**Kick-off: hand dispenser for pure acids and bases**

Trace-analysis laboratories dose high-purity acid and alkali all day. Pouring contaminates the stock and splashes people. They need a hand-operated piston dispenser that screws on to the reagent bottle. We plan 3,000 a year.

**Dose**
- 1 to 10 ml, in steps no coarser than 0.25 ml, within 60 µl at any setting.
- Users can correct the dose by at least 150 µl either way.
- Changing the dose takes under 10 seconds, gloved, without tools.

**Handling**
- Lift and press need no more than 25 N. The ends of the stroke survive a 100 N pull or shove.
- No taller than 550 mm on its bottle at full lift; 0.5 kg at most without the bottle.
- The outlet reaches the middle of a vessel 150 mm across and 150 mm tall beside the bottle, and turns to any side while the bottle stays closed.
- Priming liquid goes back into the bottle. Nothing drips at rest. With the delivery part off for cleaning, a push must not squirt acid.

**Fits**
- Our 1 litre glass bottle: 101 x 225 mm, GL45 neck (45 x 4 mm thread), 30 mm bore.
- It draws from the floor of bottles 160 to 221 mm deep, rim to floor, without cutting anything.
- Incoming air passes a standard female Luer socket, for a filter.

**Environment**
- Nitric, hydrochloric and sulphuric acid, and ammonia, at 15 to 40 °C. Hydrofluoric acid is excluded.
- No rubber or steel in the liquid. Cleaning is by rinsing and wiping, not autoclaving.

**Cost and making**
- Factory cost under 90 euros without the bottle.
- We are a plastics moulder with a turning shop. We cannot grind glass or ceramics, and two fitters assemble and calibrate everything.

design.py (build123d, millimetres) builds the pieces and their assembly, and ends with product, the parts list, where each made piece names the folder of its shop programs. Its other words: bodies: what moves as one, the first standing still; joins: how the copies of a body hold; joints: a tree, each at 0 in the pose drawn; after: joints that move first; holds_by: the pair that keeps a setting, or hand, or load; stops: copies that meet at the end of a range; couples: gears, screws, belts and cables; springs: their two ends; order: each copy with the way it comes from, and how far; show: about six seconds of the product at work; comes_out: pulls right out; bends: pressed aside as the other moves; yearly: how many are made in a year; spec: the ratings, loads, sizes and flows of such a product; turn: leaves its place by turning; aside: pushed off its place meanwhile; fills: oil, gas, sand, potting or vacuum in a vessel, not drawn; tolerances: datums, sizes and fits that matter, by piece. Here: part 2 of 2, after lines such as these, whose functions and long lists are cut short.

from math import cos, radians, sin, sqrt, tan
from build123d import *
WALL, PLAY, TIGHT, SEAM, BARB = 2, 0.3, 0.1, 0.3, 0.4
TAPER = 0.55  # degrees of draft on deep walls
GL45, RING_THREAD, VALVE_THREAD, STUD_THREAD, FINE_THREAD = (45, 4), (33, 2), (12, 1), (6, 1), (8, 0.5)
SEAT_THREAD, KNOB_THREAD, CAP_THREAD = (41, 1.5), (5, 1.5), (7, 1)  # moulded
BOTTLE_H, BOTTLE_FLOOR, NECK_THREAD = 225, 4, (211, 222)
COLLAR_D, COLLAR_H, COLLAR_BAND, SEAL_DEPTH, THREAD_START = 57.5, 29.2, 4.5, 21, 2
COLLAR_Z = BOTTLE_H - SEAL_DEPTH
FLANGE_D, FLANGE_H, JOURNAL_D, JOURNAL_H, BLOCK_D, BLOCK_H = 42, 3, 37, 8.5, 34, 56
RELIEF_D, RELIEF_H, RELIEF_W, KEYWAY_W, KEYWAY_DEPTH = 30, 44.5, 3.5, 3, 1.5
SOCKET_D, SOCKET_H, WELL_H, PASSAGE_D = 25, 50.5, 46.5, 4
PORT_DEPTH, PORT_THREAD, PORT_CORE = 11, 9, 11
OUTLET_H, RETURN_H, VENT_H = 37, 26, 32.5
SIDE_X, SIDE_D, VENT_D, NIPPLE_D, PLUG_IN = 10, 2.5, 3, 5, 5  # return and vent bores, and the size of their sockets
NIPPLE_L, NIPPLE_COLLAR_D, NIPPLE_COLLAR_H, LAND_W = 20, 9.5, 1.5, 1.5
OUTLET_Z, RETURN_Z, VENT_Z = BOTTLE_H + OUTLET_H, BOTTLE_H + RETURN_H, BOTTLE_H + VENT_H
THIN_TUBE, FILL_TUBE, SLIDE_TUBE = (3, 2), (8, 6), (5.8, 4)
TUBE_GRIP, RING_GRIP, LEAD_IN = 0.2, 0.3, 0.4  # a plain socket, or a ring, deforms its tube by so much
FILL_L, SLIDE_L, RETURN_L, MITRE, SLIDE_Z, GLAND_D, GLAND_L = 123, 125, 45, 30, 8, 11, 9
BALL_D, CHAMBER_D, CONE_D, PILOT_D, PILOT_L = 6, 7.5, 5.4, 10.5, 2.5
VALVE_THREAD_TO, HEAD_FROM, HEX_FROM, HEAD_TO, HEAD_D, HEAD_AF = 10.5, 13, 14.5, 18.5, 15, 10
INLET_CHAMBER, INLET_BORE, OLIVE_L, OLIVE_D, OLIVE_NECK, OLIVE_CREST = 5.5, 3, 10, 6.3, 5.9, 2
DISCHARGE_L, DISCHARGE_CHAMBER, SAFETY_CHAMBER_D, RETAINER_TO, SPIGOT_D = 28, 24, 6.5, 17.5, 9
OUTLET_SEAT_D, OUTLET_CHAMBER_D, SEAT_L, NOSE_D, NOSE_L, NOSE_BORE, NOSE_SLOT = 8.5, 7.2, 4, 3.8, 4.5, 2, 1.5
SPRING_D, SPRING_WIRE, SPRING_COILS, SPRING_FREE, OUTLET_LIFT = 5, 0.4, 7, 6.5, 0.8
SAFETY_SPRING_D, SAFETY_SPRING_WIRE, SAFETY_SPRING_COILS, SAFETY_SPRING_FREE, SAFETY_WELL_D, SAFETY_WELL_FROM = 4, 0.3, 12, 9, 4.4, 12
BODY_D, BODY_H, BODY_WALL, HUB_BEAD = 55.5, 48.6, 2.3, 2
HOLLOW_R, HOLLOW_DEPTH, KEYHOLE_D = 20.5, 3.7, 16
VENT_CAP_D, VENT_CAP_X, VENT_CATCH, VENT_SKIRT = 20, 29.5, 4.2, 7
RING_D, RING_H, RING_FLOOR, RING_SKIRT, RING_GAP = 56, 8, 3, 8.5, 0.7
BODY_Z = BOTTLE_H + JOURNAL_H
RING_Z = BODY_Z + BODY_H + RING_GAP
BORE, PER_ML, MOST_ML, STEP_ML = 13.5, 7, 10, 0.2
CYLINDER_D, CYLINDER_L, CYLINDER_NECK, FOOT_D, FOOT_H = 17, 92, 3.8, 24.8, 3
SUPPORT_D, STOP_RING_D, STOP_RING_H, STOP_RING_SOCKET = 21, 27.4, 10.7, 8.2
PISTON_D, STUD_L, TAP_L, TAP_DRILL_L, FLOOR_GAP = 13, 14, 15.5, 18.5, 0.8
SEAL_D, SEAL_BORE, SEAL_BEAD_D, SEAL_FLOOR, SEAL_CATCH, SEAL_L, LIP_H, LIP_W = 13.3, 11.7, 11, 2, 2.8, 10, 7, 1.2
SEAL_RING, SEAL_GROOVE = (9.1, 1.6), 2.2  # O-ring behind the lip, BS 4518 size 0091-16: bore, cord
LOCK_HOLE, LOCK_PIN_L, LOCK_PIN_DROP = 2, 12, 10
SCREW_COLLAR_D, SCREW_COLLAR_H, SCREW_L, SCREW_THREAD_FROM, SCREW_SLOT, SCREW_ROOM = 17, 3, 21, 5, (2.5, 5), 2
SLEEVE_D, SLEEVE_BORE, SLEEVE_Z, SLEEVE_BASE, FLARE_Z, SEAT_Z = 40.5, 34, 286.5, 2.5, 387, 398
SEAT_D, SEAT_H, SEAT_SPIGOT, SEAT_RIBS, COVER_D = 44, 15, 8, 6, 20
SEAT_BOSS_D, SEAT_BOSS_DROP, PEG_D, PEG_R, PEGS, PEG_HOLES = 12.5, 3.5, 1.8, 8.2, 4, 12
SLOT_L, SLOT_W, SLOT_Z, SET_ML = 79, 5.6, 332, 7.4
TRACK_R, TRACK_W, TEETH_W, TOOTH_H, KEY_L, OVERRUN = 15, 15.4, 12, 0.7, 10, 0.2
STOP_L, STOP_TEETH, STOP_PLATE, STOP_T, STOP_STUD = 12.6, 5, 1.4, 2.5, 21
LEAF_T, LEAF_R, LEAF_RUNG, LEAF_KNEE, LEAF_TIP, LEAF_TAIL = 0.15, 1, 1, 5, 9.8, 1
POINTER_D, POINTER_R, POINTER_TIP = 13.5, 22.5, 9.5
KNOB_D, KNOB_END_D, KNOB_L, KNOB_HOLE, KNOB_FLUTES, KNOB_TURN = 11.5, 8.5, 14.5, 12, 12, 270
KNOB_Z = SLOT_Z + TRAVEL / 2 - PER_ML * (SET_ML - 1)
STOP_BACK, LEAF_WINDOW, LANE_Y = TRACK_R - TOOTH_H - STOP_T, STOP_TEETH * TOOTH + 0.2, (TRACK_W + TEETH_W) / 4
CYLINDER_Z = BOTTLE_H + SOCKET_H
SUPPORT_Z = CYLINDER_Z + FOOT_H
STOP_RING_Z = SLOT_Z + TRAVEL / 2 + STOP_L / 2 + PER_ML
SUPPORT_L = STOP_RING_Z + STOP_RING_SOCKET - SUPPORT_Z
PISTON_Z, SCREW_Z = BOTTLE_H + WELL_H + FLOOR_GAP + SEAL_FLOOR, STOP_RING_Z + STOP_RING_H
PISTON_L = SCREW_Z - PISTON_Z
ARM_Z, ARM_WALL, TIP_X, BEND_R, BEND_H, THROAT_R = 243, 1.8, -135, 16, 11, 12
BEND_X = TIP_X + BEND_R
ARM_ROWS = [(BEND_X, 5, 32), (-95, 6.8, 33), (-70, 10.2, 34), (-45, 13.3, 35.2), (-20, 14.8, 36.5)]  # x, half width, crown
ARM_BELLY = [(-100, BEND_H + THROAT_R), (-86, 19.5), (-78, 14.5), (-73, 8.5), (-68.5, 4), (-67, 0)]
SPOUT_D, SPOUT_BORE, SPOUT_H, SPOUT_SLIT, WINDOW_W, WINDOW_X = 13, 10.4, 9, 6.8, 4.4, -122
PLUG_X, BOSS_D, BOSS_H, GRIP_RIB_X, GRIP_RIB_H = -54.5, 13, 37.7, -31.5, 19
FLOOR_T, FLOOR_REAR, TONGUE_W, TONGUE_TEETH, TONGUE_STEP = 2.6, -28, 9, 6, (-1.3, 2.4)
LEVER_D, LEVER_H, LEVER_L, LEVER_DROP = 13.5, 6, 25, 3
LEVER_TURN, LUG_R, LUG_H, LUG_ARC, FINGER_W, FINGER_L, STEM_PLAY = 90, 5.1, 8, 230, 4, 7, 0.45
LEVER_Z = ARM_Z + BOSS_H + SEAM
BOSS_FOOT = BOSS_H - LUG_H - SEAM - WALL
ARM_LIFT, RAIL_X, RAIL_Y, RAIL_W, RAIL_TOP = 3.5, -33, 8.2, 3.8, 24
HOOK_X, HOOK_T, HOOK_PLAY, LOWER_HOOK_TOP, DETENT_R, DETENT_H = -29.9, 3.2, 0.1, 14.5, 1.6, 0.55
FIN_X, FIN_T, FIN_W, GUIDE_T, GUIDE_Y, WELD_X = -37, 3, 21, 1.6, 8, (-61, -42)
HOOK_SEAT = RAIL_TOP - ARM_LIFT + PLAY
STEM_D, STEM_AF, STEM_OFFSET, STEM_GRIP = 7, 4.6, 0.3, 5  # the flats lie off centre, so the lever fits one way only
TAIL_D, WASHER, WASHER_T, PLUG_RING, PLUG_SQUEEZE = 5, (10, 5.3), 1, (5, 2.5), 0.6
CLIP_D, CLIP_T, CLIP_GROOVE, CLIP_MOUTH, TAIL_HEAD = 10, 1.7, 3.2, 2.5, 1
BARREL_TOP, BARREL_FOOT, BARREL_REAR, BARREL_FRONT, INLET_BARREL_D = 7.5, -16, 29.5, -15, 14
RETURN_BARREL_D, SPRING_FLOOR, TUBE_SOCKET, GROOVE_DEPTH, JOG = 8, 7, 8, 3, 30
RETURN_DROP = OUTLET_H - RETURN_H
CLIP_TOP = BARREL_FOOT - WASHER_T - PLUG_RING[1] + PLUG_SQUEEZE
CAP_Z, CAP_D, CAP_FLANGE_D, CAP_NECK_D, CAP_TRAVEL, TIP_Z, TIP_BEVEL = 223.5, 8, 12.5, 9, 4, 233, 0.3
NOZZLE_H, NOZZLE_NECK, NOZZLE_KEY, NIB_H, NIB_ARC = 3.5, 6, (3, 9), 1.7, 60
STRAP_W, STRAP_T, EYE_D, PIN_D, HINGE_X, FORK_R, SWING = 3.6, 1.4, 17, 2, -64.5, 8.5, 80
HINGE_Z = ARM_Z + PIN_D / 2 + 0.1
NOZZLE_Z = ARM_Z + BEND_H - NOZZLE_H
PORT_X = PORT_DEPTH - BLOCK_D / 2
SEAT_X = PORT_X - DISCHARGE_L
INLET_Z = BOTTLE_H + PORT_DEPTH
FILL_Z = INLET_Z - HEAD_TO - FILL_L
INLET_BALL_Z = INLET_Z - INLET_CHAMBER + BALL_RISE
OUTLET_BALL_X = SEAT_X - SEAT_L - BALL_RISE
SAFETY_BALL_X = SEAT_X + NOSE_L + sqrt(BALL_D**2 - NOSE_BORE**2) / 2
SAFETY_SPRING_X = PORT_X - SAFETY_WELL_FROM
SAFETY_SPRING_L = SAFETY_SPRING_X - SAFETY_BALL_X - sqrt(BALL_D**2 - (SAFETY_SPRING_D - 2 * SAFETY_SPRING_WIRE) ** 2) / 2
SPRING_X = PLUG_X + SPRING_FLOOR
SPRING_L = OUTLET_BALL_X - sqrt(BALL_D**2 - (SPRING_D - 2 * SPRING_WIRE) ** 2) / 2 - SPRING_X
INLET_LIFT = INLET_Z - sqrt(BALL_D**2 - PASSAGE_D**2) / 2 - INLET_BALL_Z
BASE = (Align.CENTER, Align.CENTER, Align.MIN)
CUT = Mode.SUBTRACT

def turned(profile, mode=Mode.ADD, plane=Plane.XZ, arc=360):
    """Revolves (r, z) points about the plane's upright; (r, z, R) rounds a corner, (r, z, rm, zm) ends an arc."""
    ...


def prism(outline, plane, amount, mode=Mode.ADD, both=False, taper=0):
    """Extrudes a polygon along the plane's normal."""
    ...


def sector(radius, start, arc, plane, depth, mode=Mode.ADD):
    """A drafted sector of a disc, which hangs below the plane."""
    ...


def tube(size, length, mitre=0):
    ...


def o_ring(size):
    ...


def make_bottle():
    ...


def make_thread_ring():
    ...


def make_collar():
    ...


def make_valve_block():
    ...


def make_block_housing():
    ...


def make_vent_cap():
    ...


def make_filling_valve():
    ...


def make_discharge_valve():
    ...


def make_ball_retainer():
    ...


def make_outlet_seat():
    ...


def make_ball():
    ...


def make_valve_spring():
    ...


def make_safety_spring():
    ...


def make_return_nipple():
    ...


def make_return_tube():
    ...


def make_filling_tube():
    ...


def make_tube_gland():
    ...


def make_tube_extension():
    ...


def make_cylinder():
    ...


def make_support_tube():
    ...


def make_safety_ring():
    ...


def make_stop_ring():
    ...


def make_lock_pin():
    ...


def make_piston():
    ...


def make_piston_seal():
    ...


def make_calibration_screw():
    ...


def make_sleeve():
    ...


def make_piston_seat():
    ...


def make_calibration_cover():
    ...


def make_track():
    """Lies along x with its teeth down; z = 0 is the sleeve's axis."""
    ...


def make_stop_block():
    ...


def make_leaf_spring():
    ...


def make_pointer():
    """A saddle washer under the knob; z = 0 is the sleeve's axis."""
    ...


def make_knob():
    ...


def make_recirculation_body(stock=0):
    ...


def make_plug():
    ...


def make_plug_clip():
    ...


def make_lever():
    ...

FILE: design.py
def arch(x, half, crown, inset=0, foot=-1):
    """A section of the arm: a round back on flanks with one degree of draft."""
    r, spring = half - inset, crown - half
    spread = r + (spring - foot) * tan(radians(1))
    with BuildSketch(Plane.YZ.offset(x)) as section:
        with BuildLine():
            Polyline((-r, spring), (-spread, foot), (spread, foot), (r, spring))
            ThreePointArc((r, spring), (0, spring + r), (-r, spring))
        make_face()
    return section.sketch.face()


def make_arm_housing():
    spout, flank = BEND_H - SPOUT_H, ARM_ROWS[-1][1]
    with BuildPart() as room:
        loft([arch(*row, ARM_WALL, -2) for row in ARM_ROWS])
        for low, high in ((ARM_LIFT, LOWER_HOOK_TOP), (HOOK_SEAT, BOSS_H)):  # hooks behind the rails' lugs
            with Locations((HOOK_X + HOOK_T / 2, 0, low)), GridLocations(0, 2 * (RAIL_Y + WALL + 0.2) + flank, 1, 2):
                Box(HOOK_T, flank, high - low, align=BASE, mode=CUT)
        with BuildSketch(Plane.XY.offset(BOSS_H)), Locations((FIN_X, 0)), GridLocations(FIN_T + GUIDE_T + 0.2, 2 * GUIDE_Y + flank, 2, 2):
            Rectangle(GUIDE_T + 0.4, flank)  # guides for the recirculation body
        extrude(amount=-BOSS_H - 3, taper=TAPER, mode=CUT)
    with BuildPart() as piece:
        loft([arch(*row) for row in ARM_ROWS])
        add(room.part, mode=CUT)
        with BuildSketch(Plane.XZ):  # the lower edge
            with BuildLine():
                Spline(*ARM_BELLY, tangents=[(1, 0), (0.2, -1)])
                Polyline(ARM_BELLY[-1], (0, 0), (0, -5), (TIP_X, -5), (TIP_X, BEND_H + THROAT_R), ARM_BELLY[0])
            make_face()
        extrude(amount=BODY_D, both=True, mode=CUT)
        revolve(piece.faces().sort_by(Axis.X)[0], Axis((BEND_X, 0, BEND_H), (0, -1, 0)), 90)
        with BuildSketch(Plane.YZ.offset(WINDOW_X)), Locations((0, BEND_H)):  # viewing slot
            Trapezoid(WINDOW_W + 0.4, 2 * BEND_R, 89.4, rotation=180, align=(Align.CENTER, Align.MAX))
        extrude(amount=-2 * BEND_R, mode=CUT)
        with BuildSketch(Plane.XY.offset(spout)):  # spout; its slit passes over the tube
            with Locations((TIP_X, 0)):
                Circle(SPOUT_D / 2)
                Circle(SPOUT_BORE / 2, mode=CUT)
                Rectangle(SPOUT_D, SPOUT_SLIT, align=(Align.MIN, Align.CENTER), mode=CUT)
        extrude(amount=SPOUT_H)
        with BuildSketch(Plane.XY.offset(BEND_H)), Locations((TIP_X, 0)):  # its roof joins it to the arm, and keys the nozzle
            Circle(SPOUT_D / 2)
            SlotCenterPoint((SPOUT_D, 0), (0, 0), SPOUT_SLIT, mode=CUT)
            Rectangle(NOZZLE_KEY[0] + PLAY, NOZZLE_KEY[1] + PLAY, mode=CUT)
        extrude(amount=-WALL)
        Cylinder(BODY_D / 2 + SEAM, 3 * BOSS_H, mode=CUT)
        with BuildSketch(Plane.XZ):  # notches for the strap's pins
            SlotCenterPoint((HINGE_X, 0), (HINGE_X, HINGE_Z - ARM_Z), PIN_D + 0.2)
        extrude(amount=BODY_D, both=True, mode=CUT)
        with Locations((PLUG_X, 0, BOSS_H - 6)):  # boss under the lever
            Cylinder(BOSS_D / 2, 6, align=BASE)
        with Locations((PLUG_X, 0, BOSS_FOOT)):
            Cone(BOSS_D / 2 - 0.1, BOSS_D / 2, BOSS_H - 6 - BOSS_FOOT, align=BASE)
            Cone(STEM_D / 2 + STEM_PLAY, STEM_D / 2 + STEM_PLAY + 0.1, BOSS_H - BOSS_FOOT, align=BASE, mode=CUT)
        sector(LUG_R + STEM_PLAY, 90 - LUG_ARC / 2, LUG_ARC + LEVER_TURN, Plane((PLUG_X, 0, BOSS_H), (1, 0, 0)), LUG_H + SEAM, CUT)  # stops the lever
        for side in (1, -1):  # grip ribs
            turned([(0, 0), (1.4, 0), (1.4, GRIP_RIB_H, 1.3), (0, GRIP_RIB_H)], plane=Plane((GRIP_RIB_X, side * (flank - 0.6), 0), (0, -side, 0), (-side, 0, 0)))
    return piece.part


def make_arm_cover():
    ear, (dx, dz), root = ARM_BELLY[-1][0] + 0.5, TONGUE_STEP, HINGE_X - 7
    front = HINGE_X + (STRAP_T / 2 - (HINGE_Z - ARM_Z + FLOOR_T) * cos(radians(SWING))) / sin(radians(SWING))  # stops the strap
    edge = [(ARM_ROWS[4][0], ARM_ROWS[4][1] + 0.4), (FLOOR_REAR, ARM_ROWS[4][1] + 0.1), (FLOOR_REAR, ARM_ROWS[4][1] + 1), (ARM_ROWS[3][0], ARM_ROWS[3][1] + 1.2),
            (ear, ARM_ROWS[2][1] + 1.6), (ear, FORK_R + PLAY), (front, FORK_R + PLAY)]
    ribs = [(root + k * dx - out, (k + 1) * dz + up) for k in range(TONGUE_TEETH) for out, up in ((0, 0), (2, 0.5), (2.1, 1.1))]
    tip_x, tip_z = root + TONGUE_TEETH * dx, (TONGUE_TEETH + 1) * dz
    with BuildPart() as lips:  # locate it between the flanks for the weld
        loft([arch(*row, ARM_WALL) for row in ARM_ROWS])
        inside = [(x, half - ARM_WALL - 0.8) for x, half, _ in ARM_ROWS]
        prism(inside + [(x, -y) for x, y in reversed(inside)], Plane.XY, WALL, CUT, both=True)
        with Locations((sum(WELD_X) / 2, 0)):
            Box(WELD_X[1] - WELD_X[0], BODY_D, 3, mode=Mode.INTERSECT)
    with BuildPart() as piece:
        prism([(front + 1, -FLOOR_T), (front - 0.5, -FLOOR_T), *ribs, (tip_x, tip_z), (tip_x + 3, tip_z), (root + 3, 3), (front + 1, 0)], Plane.XZ, TONGUE_W, both=True)
        with BuildSketch(Plane.YZ), Locations((0, -FLOOR_T)):  # draft on the ribbed tongue
            Trapezoid(TONGUE_W, BOSS_H, 89, align=(Align.CENTER, Align.MIN))
        extrude(amount=TIP_X, mode=Mode.INTERSECT)
        prism(edge + [(x, -y) for x, y in reversed(edge)], Plane.XY, -FLOOR_T)
        add(lips.part)
        Cylinder(BODY_D / 2 + SEAM, BOSS_H, mode=CUT)
        with Locations((PLUG_X, 0)):  # passes the plug's tail, and drains the arm
            Cylinder(BOSS_D / 2, BOSS_H, mode=CUT)
        with BuildSketch(Plane.YZ), Locations((0, tip_z)):  # clears the tube when the arm is lifted
            Trapezoid(THIN_TUBE[0] + 1.2, ARM_LIFT - 0.5, 85, rotation=180, align=(Align.CENTER, Align.MIN))
        extrude(amount=TIP_X, mode=CUT)
    return piece.part


def tube_runs():
    """The four straight lengths of the discharge tube, between a jog up and the bend down."""
    slant = (ARM_Z + BEND_H + BEND_R - OUTLET_Z - 2 * BEND_R * (1 - cos(radians(JOG)))) / sin(radians(JOG))
    level = PLUG_X + BARREL_FRONT - 1 - 2 * BEND_R * sin(radians(JOG)) - slant * cos(radians(JOG)) - BEND_X
    return TUBE_SOCKET + 1, slant, level, ARM_Z + BEND_H - TIP_Z


def make_discharge_tube():
    first, *runs = tube_runs()
    with BuildPart() as piece:
        with BuildLine() as path:
            line = Line((0, 0), (-first, 0))
            for angle, run in zip((-JOG, JOG, 90), runs):
                arc = JernArc(line @ 1, line % 1, BEND_R, angle)
                line = Line(arc @ 1, arc @ 1 + (arc % 1) * run)
        with BuildSketch(Plane.YZ):
            Circle(THIN_TUBE[0] / 2)
            Circle(THIN_TUBE[1] / 2, mode=CUT)
        sweep(path=path.wire())
        chamfer([end.outer_wire().edge() for end in piece.faces().filter_by(GeomType.PLANE)], TIP_BEVEL)  # a thin rim sheds the drop
    return piece.part


def make_nozzle():
    r, thread, neck, bore = SPOUT_BORE / 2 - 0.1, CAP_THREAD[0] / 2, NOZZLE_NECK / 2, (THIN_TUBE[0] - TUBE_GRIP) / 2
    flange, catch, top, nib = NOZZLE_H - WALL, NOZZLE_H + 0.2, NOZZLE_H + NIB_H, SPOUT_SLIT / 2 + BARB + 0.1
    with BuildPart() as piece:  # carries the cap's thread; a ring in its bore bites the tube
        turned([(bore, -CAP_TRAVEL), (thread - 0.5, -CAP_TRAVEL), (thread, 0.5 - CAP_TRAVEL), (thread, 0), (r, 0), (r, flange), (neck, flange), (neck - 0.1, top),
                (bore + LEAD_IN, top), (bore, NOZZLE_H), (bore, 0.5), ((THIN_TUBE[0] - RING_GRIP) / 2, 0), (bore, -0.5)])
        with BuildSketch(Plane.XY.offset(flange)):  # keys in the spout's roof
            Rectangle(*NOZZLE_KEY)
            Circle(neck - 0.5, mode=CUT)
        extrude(amount=WALL - 0.2)
        turned([(neck - 0.5, catch), (nib, catch), (nib, catch + 0.4), (neck + 0.1, top), (neck - 0.5, top)],  # the nib snaps over the roof
               plane=Plane.XZ.rotated((0, 0, 180 - NIB_ARC / 2)), arc=NIB_ARC)
    return piece.part


def make_tip_cap():
    r, neck, thread, top, flange = CAP_D / 2, CAP_NECK_D / 2, CAP_THREAD[0] / 2, NOZZLE_Z - CAP_Z, HINGE_Z - STRAP_T / 2 - 0.1 - CAP_Z
    bead, bore, tip = flange + STRAP_T + CAP_TRAVEL + 0.1, THIN_TUBE[1] / 2, TIP_Z - CAP_Z
    stopper = [(bore + 0.5, 3.3), (bore + 0.35, tip - 1), (bore - 0.3, tip + 1), (0, tip + 1)]  # a cone that closes the tube
    with BuildPart() as piece:  # the neck slides in the strap's eye, under a bead
        turned([(0, 0), (r / 2, 0), (r / 2 + 0.1, 1.5), (r, 1.5, 0.6), (r + 0.4, 11), (CAP_FLANGE_D / 2 - 0.5, flange - 2, r + 0.8, 14.5), (CAP_FLANGE_D / 2, flange - 1.6),
                (CAP_FLANGE_D / 2, flange), (neck, flange), (neck, bead), (neck + 0.5, bead), (neck + 0.5, bead + 0.4), (neck, top), (thread, top),
                (thread, top - CAP_TRAVEL - 1), (thread - 0.3, 10), (thread - 0.8, 3.3), *stopper])
    return piece.part


def make_strap():
    reach = HINGE_X - TIP_X
    with BuildPart() as piece:
        with BuildSketch():
            with Locations((-3, 0)):  # fork round the ribbed tongue
                SlotCenterToCenter(6, 2 * FORK_R)
                SlotCenterToCenter(6, 2 * FORK_R - 5, mode=CUT)
            with Locations((PIN_D / 2 + 0.2, 0)):
                Rectangle(EYE_D, 2 * EYE_D, align=(Align.MIN, Align.CENTER), mode=CUT)
            with Locations((-reach, 0)):
                Rectangle(reach - FORK_R - 5, STRAP_W, align=(Align.MIN, Align.CENTER))
                Circle(EYE_D / 2)
                Circle((CAP_NECK_D + PLAY) / 2, mode=CUT)
        extrude(amount=STRAP_T / 2, both=True)
        for side in (1, -1):
            with BuildSketch(Plane.XZ.offset(side * (FORK_R - 2))):
                Circle(PIN_D / 2)
            extrude(amount=side * 4.8)
    return piece.part


def forward(x, z):
    """Lays a piece with its z toward the spout and its x up."""
    return Location((x, 0, z), (0, -90, 0))


if __name__ == "__main__":
    ball, seal_ring, plug_ring, washer = make_ball(), o_ring(SEAL_RING), o_ring(PLUG_RING), tube(WASHER, WASHER_T)
    assembly = Compound(children=[
        Location() * make_bottle(),  # Bottle-1
        Pos(0, 0, COLLAR_Z) * make_thread_ring(),  # Thread ring-1
        Pos(0, 0, COLLAR_Z) * make_collar(),  # Collar-1
        Pos(0, 0, BOTTLE_H) * make_valve_block(),  # Valve block-1
        Pos(0, 0, BODY_Z) * make_block_housing(),  # Block housing-1
        forward(VENT_CAP_X, VENT_Z) * make_vent_cap(),  # Vent cap-1
        Location((0, 0, INLET_Z), (180, 0, 0)) * make_filling_valve(),  # Filling valve-1
        forward(PORT_X, OUTLET_Z) * make_discharge_valve(),  # Discharge valve-1
        forward(PORT_X, OUTLET_Z) * make_ball_retainer(),  # Ball retainer-1
        Pos(0, 0, INLET_BALL_Z) * ball,  # Ball-1
        Pos(SAFETY_BALL_X, 0, OUTLET_Z) * ball,  # Ball-2
        Pos(OUTLET_BALL_X, 0, OUTLET_Z) * ball,  # Ball-3
        forward(SEAT_X, OUTLET_Z) * make_outlet_seat(),  # Outlet seat-1
        forward(SPRING_X + SPRING_L, OUTLET_Z) * make_valve_spring(),  # Valve spring-1
        forward(SAFETY_SPRING_X, OUTLET_Z) * make_safety_spring(),  # Safety spring-1
        forward(PLUG_IN - BLOCK_D / 2, RETURN_Z) * make_return_nipple(),  # Return nipple-1
        Pos(-SIDE_X, 0, BOTTLE_H + PLUG_IN - RETURN_L) * make_return_tube(),  # Return tube-1
        Pos(0, 0, FILL_Z) * make_filling_tube(),  # Filling tube-1
        Pos(0, 0, FILL_Z) * make_tube_gland(),  # Tube gland-1
        Pos(0, 0, SLIDE_Z) * make_tube_extension(),  # Tube extension-1
        Pos(0, 0, CYLINDER_Z) * make_cylinder(),  # Cylinder-1
        Pos(0, 0, SUPPORT_Z) * make_support_tube(),  # Support tube-1
        Pos(0, 0, RING_Z) * make_safety_ring(),  # Safety ring-1
        Pos(0, 0, STOP_RING_Z) * make_stop_ring(),  # Stop ring-1
        Pos(0, 0, PISTON_Z) * make_piston(),  # Piston-1
        Pos(0, 0, PISTON_Z) * make_piston_seal(),  # Piston seal-1
        Pos(0, 0, PISTON_Z + LIP_H) * seal_ring,  # Piston O-ring-1
        forward(LOCK_PIN_L / 2, SCREW_Z - LOCK_PIN_DROP) * make_lock_pin(),  # Lock pin-1
        Pos(0, 0, SCREW_Z) * make_calibration_screw(),  # Calibration screw-1
        Pos(0, 0, SLEEVE_Z) * make_sleeve(),  # Sleeve-1
        Pos(0, 0, SEAT_Z) * make_piston_seat(),  # Piston seat-1
        Pos(0, 0, SEAT_Z + SEAT_H - WALL) * make_calibration_cover(),  # Calibration cover-1
        forward(0, SLOT_Z) * make_track(),  # Track-1
        forward(-STOP_BACK, KNOB_Z) * make_stop_block(),  # Stop block-1
        forward(-STOP_BACK - STOP_PLATE, KNOB_Z) * make_leaf_spring(),  # Leaf spring-1
        forward(0, KNOB_Z) * make_pointer(),  # Pointer-1
        forward(-POINTER_R, KNOB_Z) * make_knob(),  # Knob-1
        Pos(PLUG_X, 0, OUTLET_Z) * make_recirculation_body(),  # Recirculation body-1
        Pos(PLUG_X, 0, OUTLET_Z) * make_plug(),  # Plug-1
        Pos(PLUG_X, 0, OUTLET_Z + BARREL_FOOT - WASHER_T) * washer,  # Plug washer-1
        Pos(PLUG_X, 0, OUTLET_Z + (BARREL_FOOT - WASHER_T + CLIP_TOP) / 2) * plug_ring,  # Plug O-ring-1
        Pos(PLUG_X, 0, OUTLET_Z + CLIP_TOP - CLIP_T) * make_plug_clip(),  # Plug clip-1
        Pos(PLUG_X, 0, LEVER_Z) * make_lever(),  # Lever-1
        Pos(0, 0, ARM_Z) * make_arm_housing(),  # Arm housing-1
        Pos(0, 0, ARM_Z) * make_arm_cover(),  # Arm cover-1
        Location((PLUG_X + BARREL_FRONT + TUBE_SOCKET, 0, OUTLET_Z), (90, 0, 0)) * make_discharge_tube(),  # Discharge tube-1
        Pos(TIP_X, 0, NOZZLE_Z) * make_nozzle(),  # Nozzle-1
        Pos(TIP_X, 0, CAP_Z) * make_tip_cap(),  # Tip cap-1
        Pos(HINGE_X, 0, HINGE_Z) * make_strap(),  # Strap-1
    ])


def thread(male, size, z0, z1):
    return {"male": male, "d": size[0], "pitch": size[1], "from": [0, 0, z0], "to": [0, 0, z1]}


def made(name, material, finish, *threads, **more):
    return {name: {"folder": name.lower().replace(" ", "_"), "material": material, "finish": finish, **({"threads": list(threads)} if threads else {}), **more}}


def put(copy, way=None, travel=None):
    return {"put": [copy], **({"from": way, "travel": travel} if way else {})}


def closer(*rounds):
    """Bands on diameters about the piece's z: (band, diameter, z)."""
    return {"features": [{"at": [0, size / 2, z], "size": band} for band, size, z in rounds]}


def length(radius, size, within):
    return {"datums": [[0, radius, 0]], "features": [{"at": [0, radius, size], "place": within}]}


def act(name, joint, grip, at, hold, by, *curve):
    return {"act": name, "joint": joint, "from": curve[0][0], "to": curve[-1][0], "grip": grip, "at": at, "hold": hold, "by": by, "curve": curve, "source": "worked"}


WHITE, GREY, DARK, NATURAL = "#e4e3e7 plastic", "#a3aab6 plastic", "#55565a plastic", "#f3f3f3 plastic"
UP, DOWN, FRONT, REAR = [0, 0, 1], [0, 0, -1], [-1, 0, 0], [1, 0, 0]
STROKE, TO_MOST, TO_LEAST = PER_ML * MOST_ML, PER_ML * (SET_ML - MOST_ML), PER_ML * (SET_ML - 1)
RELEASE, CAP_TURN = KNOB_THREAD[1] * KNOB_TURN / 360, 360 * CAP_TRAVEL / CAP_THREAD[1]
MOUNT_TURN = 360 * (NECK_THREAD[1] - COLLAR_Z - THREAD_START) / GL45[1]
TUBE_IN = INLET_Z - HEAD_TO - OLIVE_L - SLIDE_Z - SLIDE_L
TUBE_OUT = BOTTLE_FLOOR - SLIDE_Z + SLIDE_TUBE[0] / 2 * tan(radians(MITRE))

product = {
    "name": "Analog bottle-top dispenser for trace analysis, 1-10 ml",
    "yearly": 3000,
    "pieces": {
        **made("Bottle", "borosilicate glass 3.3", "clear", thread(True, GL45, *NECK_THREAD)),
        **made("Thread ring", "ETFE", NATURAL, thread(False, GL45, THREAD_START, SEAL_DEPTH + 2)),
        **made("Collar", "PP", WHITE),
        **made("Valve block", "PTFE", NATURAL, thread(True, RING_THREAD, RELIEF_H + RELIEF_W, BLOCK_H), thread(False, VALVE_THREAD, 0, PORT_THREAD),
               {**thread(False, VALVE_THREAD, 0, 0), "from": [-BLOCK_D / 2, 0, OUTLET_H], "to": [PORT_THREAD - BLOCK_D / 2, 0, OUTLET_H]}),
        **made("Block housing", "PP", WHITE),
        **made("Vent cap", "PP", WHITE),
        **made("Filling valve", "PCTFE", NATURAL, thread(True, VALVE_THREAD, PILOT_L, VALVE_THREAD_TO)),
        **made("Discharge valve", "PCTFE", NATURAL, thread(True, VALVE_THREAD, PILOT_L, VALVE_THREAD_TO)),
        **made("Ball retainer", "PTFE", NATURAL),
        "Ball": {"bought": "sapphire ball 6 mm, grade 25", "material": "crystal sapphire", "finish": "clear", "grams": 0.45},
        **made("Outlet seat", "PCTFE", NATURAL),
        **made("Valve spring", "tantalum", "tantalum"),
        **made("Safety spring", "tantalum", "tantalum"),
        **made("Return nipple", "PCTFE", NATURAL),
        **made("Return tube", "FEP", "clear", flexible=True),
        **made("Filling tube", "FEP", NATURAL, flexible=True),
        **made("Tube gland", "PTFE", NATURAL),
        **made("Tube extension", "FEP", NATURAL, flexible=True),
        **made("Cylinder", "PFA", NATURAL),
        **made("Support tube", "PP", NATURAL),
        **made("Safety ring", "PP", WHITE, thread(False, RING_THREAD, SUPPORT_Z + FOOT_H - RING_Z - RING_SKIRT, SUPPORT_Z + FOOT_H - RING_Z)),
        **made("Stop ring", "PP", WHITE),
        **made("Piston", "PCTFE", NATURAL, thread(False, STUD_THREAD, PISTON_L - TAP_L, PISTON_L)),
        **made("Piston seal", "PTFE", NATURAL),
        "Piston O-ring": {"bought": "ORING 9.1x1.6", "material": "rubber FKM", "finish": "black rubber"},  # 70 Shore A
        **made("Lock pin", "PCTFE", NATURAL),
        **made("Calibration screw", "PEEK", "#b9a98c plastic", thread(True, STUD_THREAD, -STUD_L, -2), thread(True, FINE_THREAD, SCREW_THREAD_FROM, SCREW_L)),
        **made("Sleeve", "PP", WHITE, thread(True, SEAT_THREAD, SEAT_Z - SLEEVE_Z, SEAT_Z - SLEEVE_Z + SEAT_SPIGOT)),
        **made("Piston seat", "PP", WHITE, thread(False, SEAT_THREAD, 0, SEAT_SPIGOT + 1), thread(False, FINE_THREAD, -SEAT_BOSS_DROP, SEAT_H - WALL)),
        **made("Calibration cover", "PP", NATURAL),
        **made("Track", "PP", DARK),
        **made("Stop block", "PP-GF30", DARK, thread(True, KNOB_THREAD, STOP_T + 6, STOP_STUD)),
        **made("Leaf spring", "stainless spring steel 301", "stainless steel", flexible=True),
        **made("Pointer", "PP", GREY),
        **made("Knob", "PP", GREY, thread(False, KNOB_THREAD, 0, KNOB_HOLE)),
        **made("Recirculation body", "PFA", NATURAL),
        **made("Plug", "PCTFE", NATURAL),
        "Plug washer": {"bought": "ptfe washer M5, 5.3 x 10 x 1", "material": "PTFE", "finish": NATURAL},
        "Plug O-ring": {"bought": "ORING 5x2.5", "material": "rubber FKM", "finish": "black rubber"},  # 60 Shore A
        **made("Plug clip", "PCTFE", NATURAL),
        **made("Lever", "PP", GREY),
        **made("Arm housing", "PP", WHITE),
        **made("Arm cover", "PP", "#d2d2d5 plastic"),
        **made("Discharge tube", "FEP", NATURAL, flexible=True),
        **made("Nozzle", "ETFE", NATURAL, thread(True, CAP_THREAD, -CAP_TRAVEL, 0)),
        **made("Tip cap", "ETFE", NATURAL, thread(False, CAP_THREAD, NOZZLE_Z - CAP_Z - CAP_TRAVEL - 1, NOZZLE_Z - CAP_Z)),
        **made("Strap", "PP", NATURAL, flexible=True),
    },
    "bodies": {
        "bottle": ["Bottle-1"],
        "collar": ["Thread ring-1", "Collar-1"],
        "block": ["Valve block-1", "Block housing-1", "Vent cap-1", "Filling valve-1", "Discharge valve-1", "Outlet seat-1", "Valve spring-1", "Return nipple-1",
                  "Return tube-1", "Filling tube-1", "Tube gland-1", "Cylinder-1", "Support tube-1", "Safety ring-1", "Stop ring-1", "Recirculation body-1", "Arm housing-1",
                  "Arm cover-1", "Discharge tube-1", "Nozzle-1", "Ball retainer-1", "Safety spring-1"],
        "plunger": ["Sleeve-1", "Piston seat-1", "Calibration screw-1", "Calibration cover-1", "Piston-1", "Piston seal-1", "Piston O-ring-1", "Lock pin-1", "Track-1"],
        "pointer": ["Pointer-1"], "stop": ["Stop block-1", "Leaf spring-1"], "knob": ["Knob-1"], "strap": ["Strap-1"], "cap": ["Tip cap-1"],
        "plug": ["Plug-1", "Lever-1", "Plug washer-1", "Plug O-ring-1", "Plug clip-1"],
        "extension": ["Tube extension-1"], "inlet ball": ["Ball-1"], "safety ball": ["Ball-2"], "outlet ball": ["Ball-3"],
    },
    "joins": [
        ["Block housing-1", "Valve block-1", "snap"], ["Vent cap-1", "Block housing-1", "snap"], ["Arm housing-1", "Nozzle-1", "snap"], ["Return nipple-1", "Valve block-1", "press"],
        ["Return tube-1", "Valve block-1", "press"], ["Filling tube-1", "Filling valve-1", "press"], ["Outlet seat-1", "Recirculation body-1", "press"],
        ["Recirculation body-1", "Discharge valve-1", "press"], ["Recirculation body-1", "Return nipple-1", "press"],
        ["Discharge tube-1", "Recirculation body-1", "press"], ["Nozzle-1", "Discharge tube-1", "press"], ["Arm cover-1", "Arm housing-1", "weld"],
        ["Tube gland-1", "Filling tube-1", "press"], ["Lever-1", "Plug-1", "snap"], ["Track-1", "Sleeve-1", "weld"], ["Calibration cover-1", "Piston seat-1", "snap"],
        ["Arm housing-1", "Block housing-1", "snap"], ["Plug clip-1", "Plug-1", "snap"], ["Ball retainer-1", "Discharge valve-1", "press"], ["Vent cap-1", "Valve block-1", "press"],
        ["Cylinder-1", "Valve block-1", "press"], ["Stop ring-1", "Support tube-1", "weld"], ["Piston seal-1", "Piston-1", "snap"], ["Lock pin-1", "Piston-1", "press"],
        ["Lock pin-1", "Calibration screw-1", "press"],
    ],
    "joints": [
        {"name": "mount", "type": "screw", "on": "bottle", "moves": "collar", "at": [0, 0, BOTTLE_H], "axis": UP, "pitch": GL45[1], "range": [0, MOUNT_TURN], "comes_out": True},
        {"name": "swivel", "type": "hinge", "on": "collar", "moves": "block", "at": [0, 0, BOTTLE_H + FLANGE_H], "axis": UP, "holds_by": ["Thread ring-1", "Valve block-1"]},
        # The sleeve turns without end, and lifts at every setting, by 7 mm for each millilitre set
        {"name": "stroke", "type": "turn-slide", "on": "block", "moves": "plunger", "at": [0, 0, PISTON_Z], "axis": UP, "range": {"slide": [0, STROKE], "turn": [0, 360]},
         "after": {"volume": TO_MOST}, "holds_by": ["Piston seal-1", "Cylinder-1"]},
        {"name": "volume", "type": "slide", "on": "plunger", "moves": "pointer", "at": [-SLEEVE_D / 2, 0, KNOB_Z], "axis": UP, "range": [TO_MOST - OVERRUN, TO_LEAST + OVERRUN],
         "after": {"knob": KNOB_TURN, "release": RELEASE}, "holds_by": ["Stop block-1", "Track-1"]},
        {"name": "release", "type": "slide", "on": "pointer", "moves": "stop", "at": [-SLEEVE_D / 2, 0, KNOB_Z], "axis": REAR, "range": [0, STOP_BACK - SUPPORT_D / 2],
         "after": {"knob": 2 * KNOB_TURN}},
        {"name": "knob", "type": "screw", "on": "stop", "moves": "knob", "at": [-POINTER_R, 0, KNOB_Z], "axis": FRONT, "pitch": KNOB_THREAD[1],
         "range": [0, 360 * (STOP_BACK + STOP_STUD - POINTER_R) / KNOB_THREAD[1]], "comes_out": True},
        {"name": "lever", "type": "hinge", "on": "block", "moves": "plug", "at": [PLUG_X, 0, OUTLET_Z], "axis": UP, "range": [0, LEVER_TURN], "holds_by": ["Plug-1", "Recirculation body-1"]},
        # The cap screws on the nozzle, and only then holds the strap up; once off, it hangs loose in the eye
        {"name": "swing", "type": "hinge", "on": "block", "moves": "strap", "at": [HINGE_X, 0, HINGE_Z], "axis": [0, -1, 0], "range": [0, SWING], "after": {"cap.turn": CAP_TURN},
         "holds_by": ["Tip cap-1", "Nozzle-1"]},
        {"name": "cap", "type": "turn-slide", "on": "strap", "moves": "cap", "at": [TIP_X, 0, NOZZLE_Z], "axis": DOWN, "range": {"turn": [0, CAP_TURN], "slide": [0, CAP_TRAVEL]}},
        # This bottle's floor ends the travel; the tube itself also turns, spans 125 to 240, and pulls apart
        {"name": "telescope", "type": "slide", "on": "block", "moves": "extension", "at": [0, 0, SLIDE_Z + SLIDE_L], "axis": UP, "range": [TUBE_OUT, TUBE_IN],
         "holds_by": ["Tube extension-1", "Tube gland-1"]},
        # The balls move freely in their chambers; with the arm off, its spring puts the safety ball on its seat
        {"name": "inlet", "type": "slide", "on": "block", "moves": "inlet ball", "at": [0, 0, INLET_BALL_Z], "axis": UP, "range": [0, INLET_LIFT], "holds_by": "load"},
        {"name": "safety", "type": "slide", "on": "block", "moves": "safety ball", "at": [SAFETY_BALL_X, 0, OUTLET_Z], "axis": REAR,
         "range": [0, PORT_X - RETAINER_TO - sqrt(BALL_D**2 - SAFETY_WELL_D**2) / 2 - SAFETY_BALL_X], "holds_by": "load"},
        {"name": "outlet", "type": "slide", "on": "block", "moves": "outlet ball", "at": [OUTLET_BALL_X, 0, OUTLET_Z], "axis": FRONT, "range": [0, OUTLET_LIFT], "holds_by": "load"},
    ],
    "stops": [
        {"joint": "stroke.slide", "at": 0, "between": ["Calibration screw-1", "Stop ring-1"]}, {"joint": "stroke.slide", "at": STROKE, "between": ["Stop block-1", "Stop ring-1"]},
        {"joint": "volume", "at": TO_MOST - OVERRUN, "between": ["Pointer-1", "Track-1"]}, {"joint": "volume", "at": TO_LEAST + OVERRUN, "between": ["Pointer-1", "Track-1"]},
        {"joint": "lever", "at": 0, "between": ["Lever-1", "Arm housing-1"]}, {"joint": "lever", "at": LEVER_TURN, "between": ["Lever-1", "Arm housing-1"]},
        {"joint": "swing", "at": SWING, "between": ["Strap-1", "Arm cover-1"]},
        {"joint": "inlet", "at": 0, "between": ["Ball-1", "Filling valve-1"]}, {"joint": "inlet", "at": INLET_LIFT, "between": ["Ball-1", "Valve block-1"]},
        {"joint": "outlet", "at": 0, "between": ["Ball-3", "Outlet seat-1"]},
    ],
    "couples": [{"follows": "cap.slide", "drive": "cap.turn", "ratio": CAP_THREAD[1] / 360, "between": ["Tip cap-1", "Nozzle-1"]}],
    "bends": [["Leaf spring-1", "Track-1"]],
    "springs": [{"copy": "Valve spring-1", "from": ["block", [SPRING_X, 0, OUTLET_Z]], "to": ["outlet ball", [SPRING_X + SPRING_L, 0, OUTLET_Z]]},
                {"copy": "Safety spring-1", "from": ["block", [SAFETY_SPRING_X, 0, OUTLET_Z]], "to": ["safety ball", [SAFETY_SPRING_X - SAFETY_SPRING_L, 0, OUTLET_Z]]},
                {"copy": "Leaf spring-1", "from": ["stop", [-STOP_BACK - STOP_PLATE, LANE_Y, KNOB_Z + LEAF_KNEE]], "to": ["pointer", [TOOTH_H - TRACK_R, LANE_Y, KNOB_Z + LEAF_TIP]]}],
    "tolerances": {  # the fits that seal, the lengths that set the gap under the piston, and the lock pin's hole
        "Cylinder": closer(("JS9", BORE, CYLINDER_L / 2), ("js8", CYLINDER_D + TIGHT, -1.5)), "Piston seal": closer(("js9", BORE + TIGHT, LIP_H)),
        "Valve block": closer(("JS8", CYLINDER_D, WELL_H + 2)), "Outlet seat": closer(("js7", OUTLET_SEAT_D + TIGHT, SEAT_L / 2)),
        "Discharge valve": closer(("js7", SPIGOT_D + TIGHT, HEAD_TO + LAND_W), ("js7", SPIGOT_D + TIGHT, DISCHARGE_L - 1 - LAND_W / 2)),
        "Return nipple": closer(("js8", NIPPLE_D + TIGHT, PLUG_IN - 2), ("js8", NIPPLE_D + TIGHT, NIPPLE_L - 1 - LAND_W / 2)),
        "Recirculation body": {"features": [{"at": [BARREL_REAR - SEAT_L, SPIGOT_D / 2, 0], "size": "JS7"}, {"at": [SEAT_X - SEAT_L / 2 - PLUG_X, OUTLET_SEAT_D / 2, 0], "size": "JS7"},
                                            {"at": [BARREL_REAR - SEAT_L, NIPPLE_D / 2, -RETURN_DROP], "size": "JS8"}]},
        "Support tube": length(SUPPORT_D / 2 - 1, SUPPORT_L, 0.25), "Piston": length(SEAL_RING[0] / 2, PISTON_L, 0.1), "together": [["Piston", "Calibration screw"]],
    },
    "fills": [{"in": "Bottle-1", "of": "water", "litres": 1}],

    "order": [  # threaded pieces are screwed along their way in
        put("Recirculation body-1"), put("Plug-1", UP, 35), put("Plug washer-1", DOWN, 10), put("Plug O-ring-1", DOWN, 10), put("Plug clip-1", FRONT, 10),
        put("Valve spring-1", REAR, 25), put("Ball-3", REAR, 20), put("Outlet seat-1", REAR, 15), put("Discharge tube-1", FRONT, 15),
        put("Arm housing-1", UP, 50), put("Strap-1", DOWN, 15), put("Arm cover-1", DOWN, 25),
        {"group": "block", "steps": [
            put("Valve block-1"), put("Thread ring-1", UP, 85), put("Collar-1", UP, 85), put("Block housing-1", UP, 55), put("Vent cap-1", REAR, 25),
            put("Ball-1", DOWN, 40), put("Filling valve-1", DOWN, 40), put("Return nipple-1", FRONT, 25),
            {"group": "safety valve", "steps": [put("Discharge valve-1"), put("Ball-2", REAR, 30), put("Safety spring-1", REAR, 25), put("Ball retainer-1", REAR, 20)]},
            put("@safety valve", FRONT, 35)]},
        {**put("@block", REAR, 20), "aside": {copy: [0, 0, ARM_LIFT] for copy in ("Arm housing-1", "Arm cover-1", "Strap-1")}},
        put("Lever-1", UP, 15), {**put("Nozzle-1", DOWN, 25), "aside": {"Strap-1": [0, 0, -30]}}, put("Tip cap-1", DOWN, 20),  # with the strap swung down
        {"group": "cartridge", "steps": [
            put("Cylinder-1"), put("Support tube-1", UP, 100), put("Safety ring-1", UP, 120),
            {"group": "grip", "steps": [
                put("Sleeve-1"), {"put": ["Track-1"], "path": [[5, 0, 0], [0, 0, 125]]},
                {"group": "sprung stop", "steps": [put("Stop block-1"), put("Leaf spring-1", FRONT, 25)]}, {"put": ["@sprung stop"], "path": [[20, 0, 0], [0, 0, 105]]},
                put("Pointer-1", FRONT, 20), put("Knob-1", FRONT, 15)]},
            put("@grip", UP, 105), put("Stop ring-1", UP, 35),
            {"group": "piston", "steps": [put("Piston-1"), put("Piston O-ring-1", DOWN, 10), put("Piston seal-1", DOWN, 12),
                                          put("Calibration screw-1", UP, 20), put("Lock pin-1", REAR, 15), put("Piston seat-1", UP, 20)]},
            put("@piston", UP, 140), put("Calibration cover-1", UP, 10)]},
        put("@cartridge", UP, 20), put("Return tube-1", DOWN, 30), put("Filling tube-1", DOWN, 20), put("Tube gland-1", DOWN, 15),
        put("Tube extension-1", DOWN, 55), put("Bottle-1", DOWN, 225),
    ],
    "show": [
        {"move": {"cap.turn": CAP_TURN, "knob": KNOB_TURN}, "seconds": 0.7}, {"move": {"swing": SWING, "release": RELEASE}, "seconds": 0.7},
        {"move": {"volume": TO_MOST}, "seconds": 0.6}, {"move": {"release": 0}, "seconds": 0.1}, {"move": {"knob": 0}, "seconds": 0.3},
        {"move": {"lever": LEVER_TURN}, "seconds": 0.4}, {"move": {"stroke.slide": 15, "inlet": INLET_LIFT}, "seconds": 0.3},
        {"move": {"stroke.slide": 0, "inlet": 0, "outlet": OUTLET_LIFT}, "seconds": 0.3}, {"move": {"lever": 0, "outlet": 0}, "seconds": 0.4},
        {"move": {"stroke.slide": STROKE, "inlet": INLET_LIFT}, "seconds": 1.3}, {"move": {"inlet": 0, "outlet": OUTLET_LIFT}, "seconds": 0.1},
        {"move": {"stroke.slide": 0}, "seconds": 1.3}, {"move": {"outlet": 0}, "seconds": 0.1},
    ],
    "spec": {
        "mates": [["Thread ring-1", "GL45 cap"], ["Bottle-1", "GL45 neck"], ["Vent cap-1", "luer female"]],
        "wetted": ["Bottle-1", "Tube extension-1", "Tube gland-1", "Filling tube-1", "Filling valve-1", "Ball-1", "Ball-2", "Ball-3", "Valve block-1", "Cylinder-1", "Piston seal-1",
                   "Discharge valve-1", "Ball retainer-1", "Safety spring-1", "Outlet seat-1", "Valve spring-1", "Recirculation body-1", "Plug-1", "Return nipple-1", "Return tube-1",
                   "Discharge tube-1", "Nozzle-1", "Tip cap-1"],
        "meets": ["water", "strong acid", "ethanol"], "range_c": [15, 40], "bar": 2,
        "loads": [{"in": "Cylinder-1", "bar": 2}, {"joint": "stroke.slide", "newtons": 100}],
        "flows": [
            {"of": "water", "bar": 2, "in": [0, 0, SLIDE_Z + 5], "out": [TIP_X, 0, TIP_Z + 2], "bore": 1.5,
             "open": {"inlet": INLET_LIFT, "outlet": OUTLET_LIFT, "lever": 0}, "shut": {"inlet": INLET_LIFT, "outlet": OUTLET_LIFT, "lever": LEVER_TURN}},
            {"of": "water", "bar": 2, "in": [0, 0, BOTTLE_H + WELL_H - 2], "out": [-SIDE_X, 0, BOTTLE_H], "bore": 1.5,
             "open": {"outlet": OUTLET_LIFT, "lever": LEVER_TURN}, "shut": {"outlet": OUTLET_LIFT, "lever": 0}}],
        "acts": [
            act("telescope the filling tube", "telescope", "Tube extension-1", [0, 0, SLIDE_Z + 10], "Filling tube-1", [["Tube extension-1", "Tube gland-1"]], (50, 12), (48, 9), (0, 9)),
            act("screw cap", "mount", "Collar-1", [0, -COLLAR_D / 2, COLLAR_Z + 12], "Bottle-1", [["Valve block-1", "Bottle-1"]], (MOUNT_TURN, 30), (30, 40), (0, 1500)),
            act("swivel the block", "swivel", "Block housing-1", [0, HOLLOW_DEPTH - BODY_D / 2, VENT_Z], "Bottle-1", [["Thread ring-1", "Valve block-1"], ["Valve block-1", "Bottle-1"]],
                (0, 0), (2, 850), (5, 750), (90, 750)),
            act("unscrew the tip cap", "cap.turn", "Tip cap-1", [TIP_X, -CAP_D / 2, CAP_Z + 8], "Arm housing-1", [["Tip cap-1", "Nozzle-1"]], (0, 60), (30, 5), (CAP_TURN, 3)),
            act("swing the cap away", "swing", "Tip cap-1", [TIP_X, 0, CAP_Z + 8], "Arm housing-1", [["Strap-1", "Arm housing-1"]], (0, -0.02), (SWING, 0)),
            act("turn to recirculate", "lever", "Lever-1", [PLUG_X - LEVER_L + 5, 0, LEVER_Z + 2], "Block housing-1", [["Plug-1", "Recirculation body-1"]], (0, 0), (2, 10), (5, 9), (LEVER_TURN, 9)),
            act("loosen the volume knob", "knob", "Knob-1", [-POINTER_R - KNOB_L / 2, -5, KNOB_Z], "Sleeve-1", [["Knob-1", "Pointer-1"]], (0, 120), (40, 3), (KNOB_TURN, 2)),
            act("slide the pointer", "volume", "Knob-1", [-POINTER_R - KNOB_L / 2, 0, KNOB_Z], "Sleeve-1", [["Pointer-1", "Sleeve-1"], ["Leaf spring-1", "Track-1"], "Leaf spring-1"],
                (TO_MOST, 0.7), (TO_LEAST, 0.7)),
            act("tighten the volume knob", "knob", "Knob-1", [-POINTER_R - KNOB_L / 2, -5, KNOB_Z], "Sleeve-1", [["Knob-1", "Pointer-1"]], (KNOB_TURN, 2), (40, 3), (0, 150)),
            act("lift to fill", "stroke.slide", "Sleeve-1", [0, -SLEEVE_D / 2, FLARE_Z - 10], "Bottle-1", [["Piston seal-1", "Cylinder-1"], "suction"], (0, 0), (1, 15), (3, 13), (STROKE, 13)),
            act("press to dispense", "stroke.slide", "Piston seat-1", [0, -COVER_D / 2 - 2, SEAT_Z + SEAT_H], "Bottle-1", [["Piston seal-1", "Cylinder-1"], "back pressure"],
                (STROKE, 0), (STROKE - 1, 18), (STROKE - 3, 16), (0, 16)),
        ],
    },
}
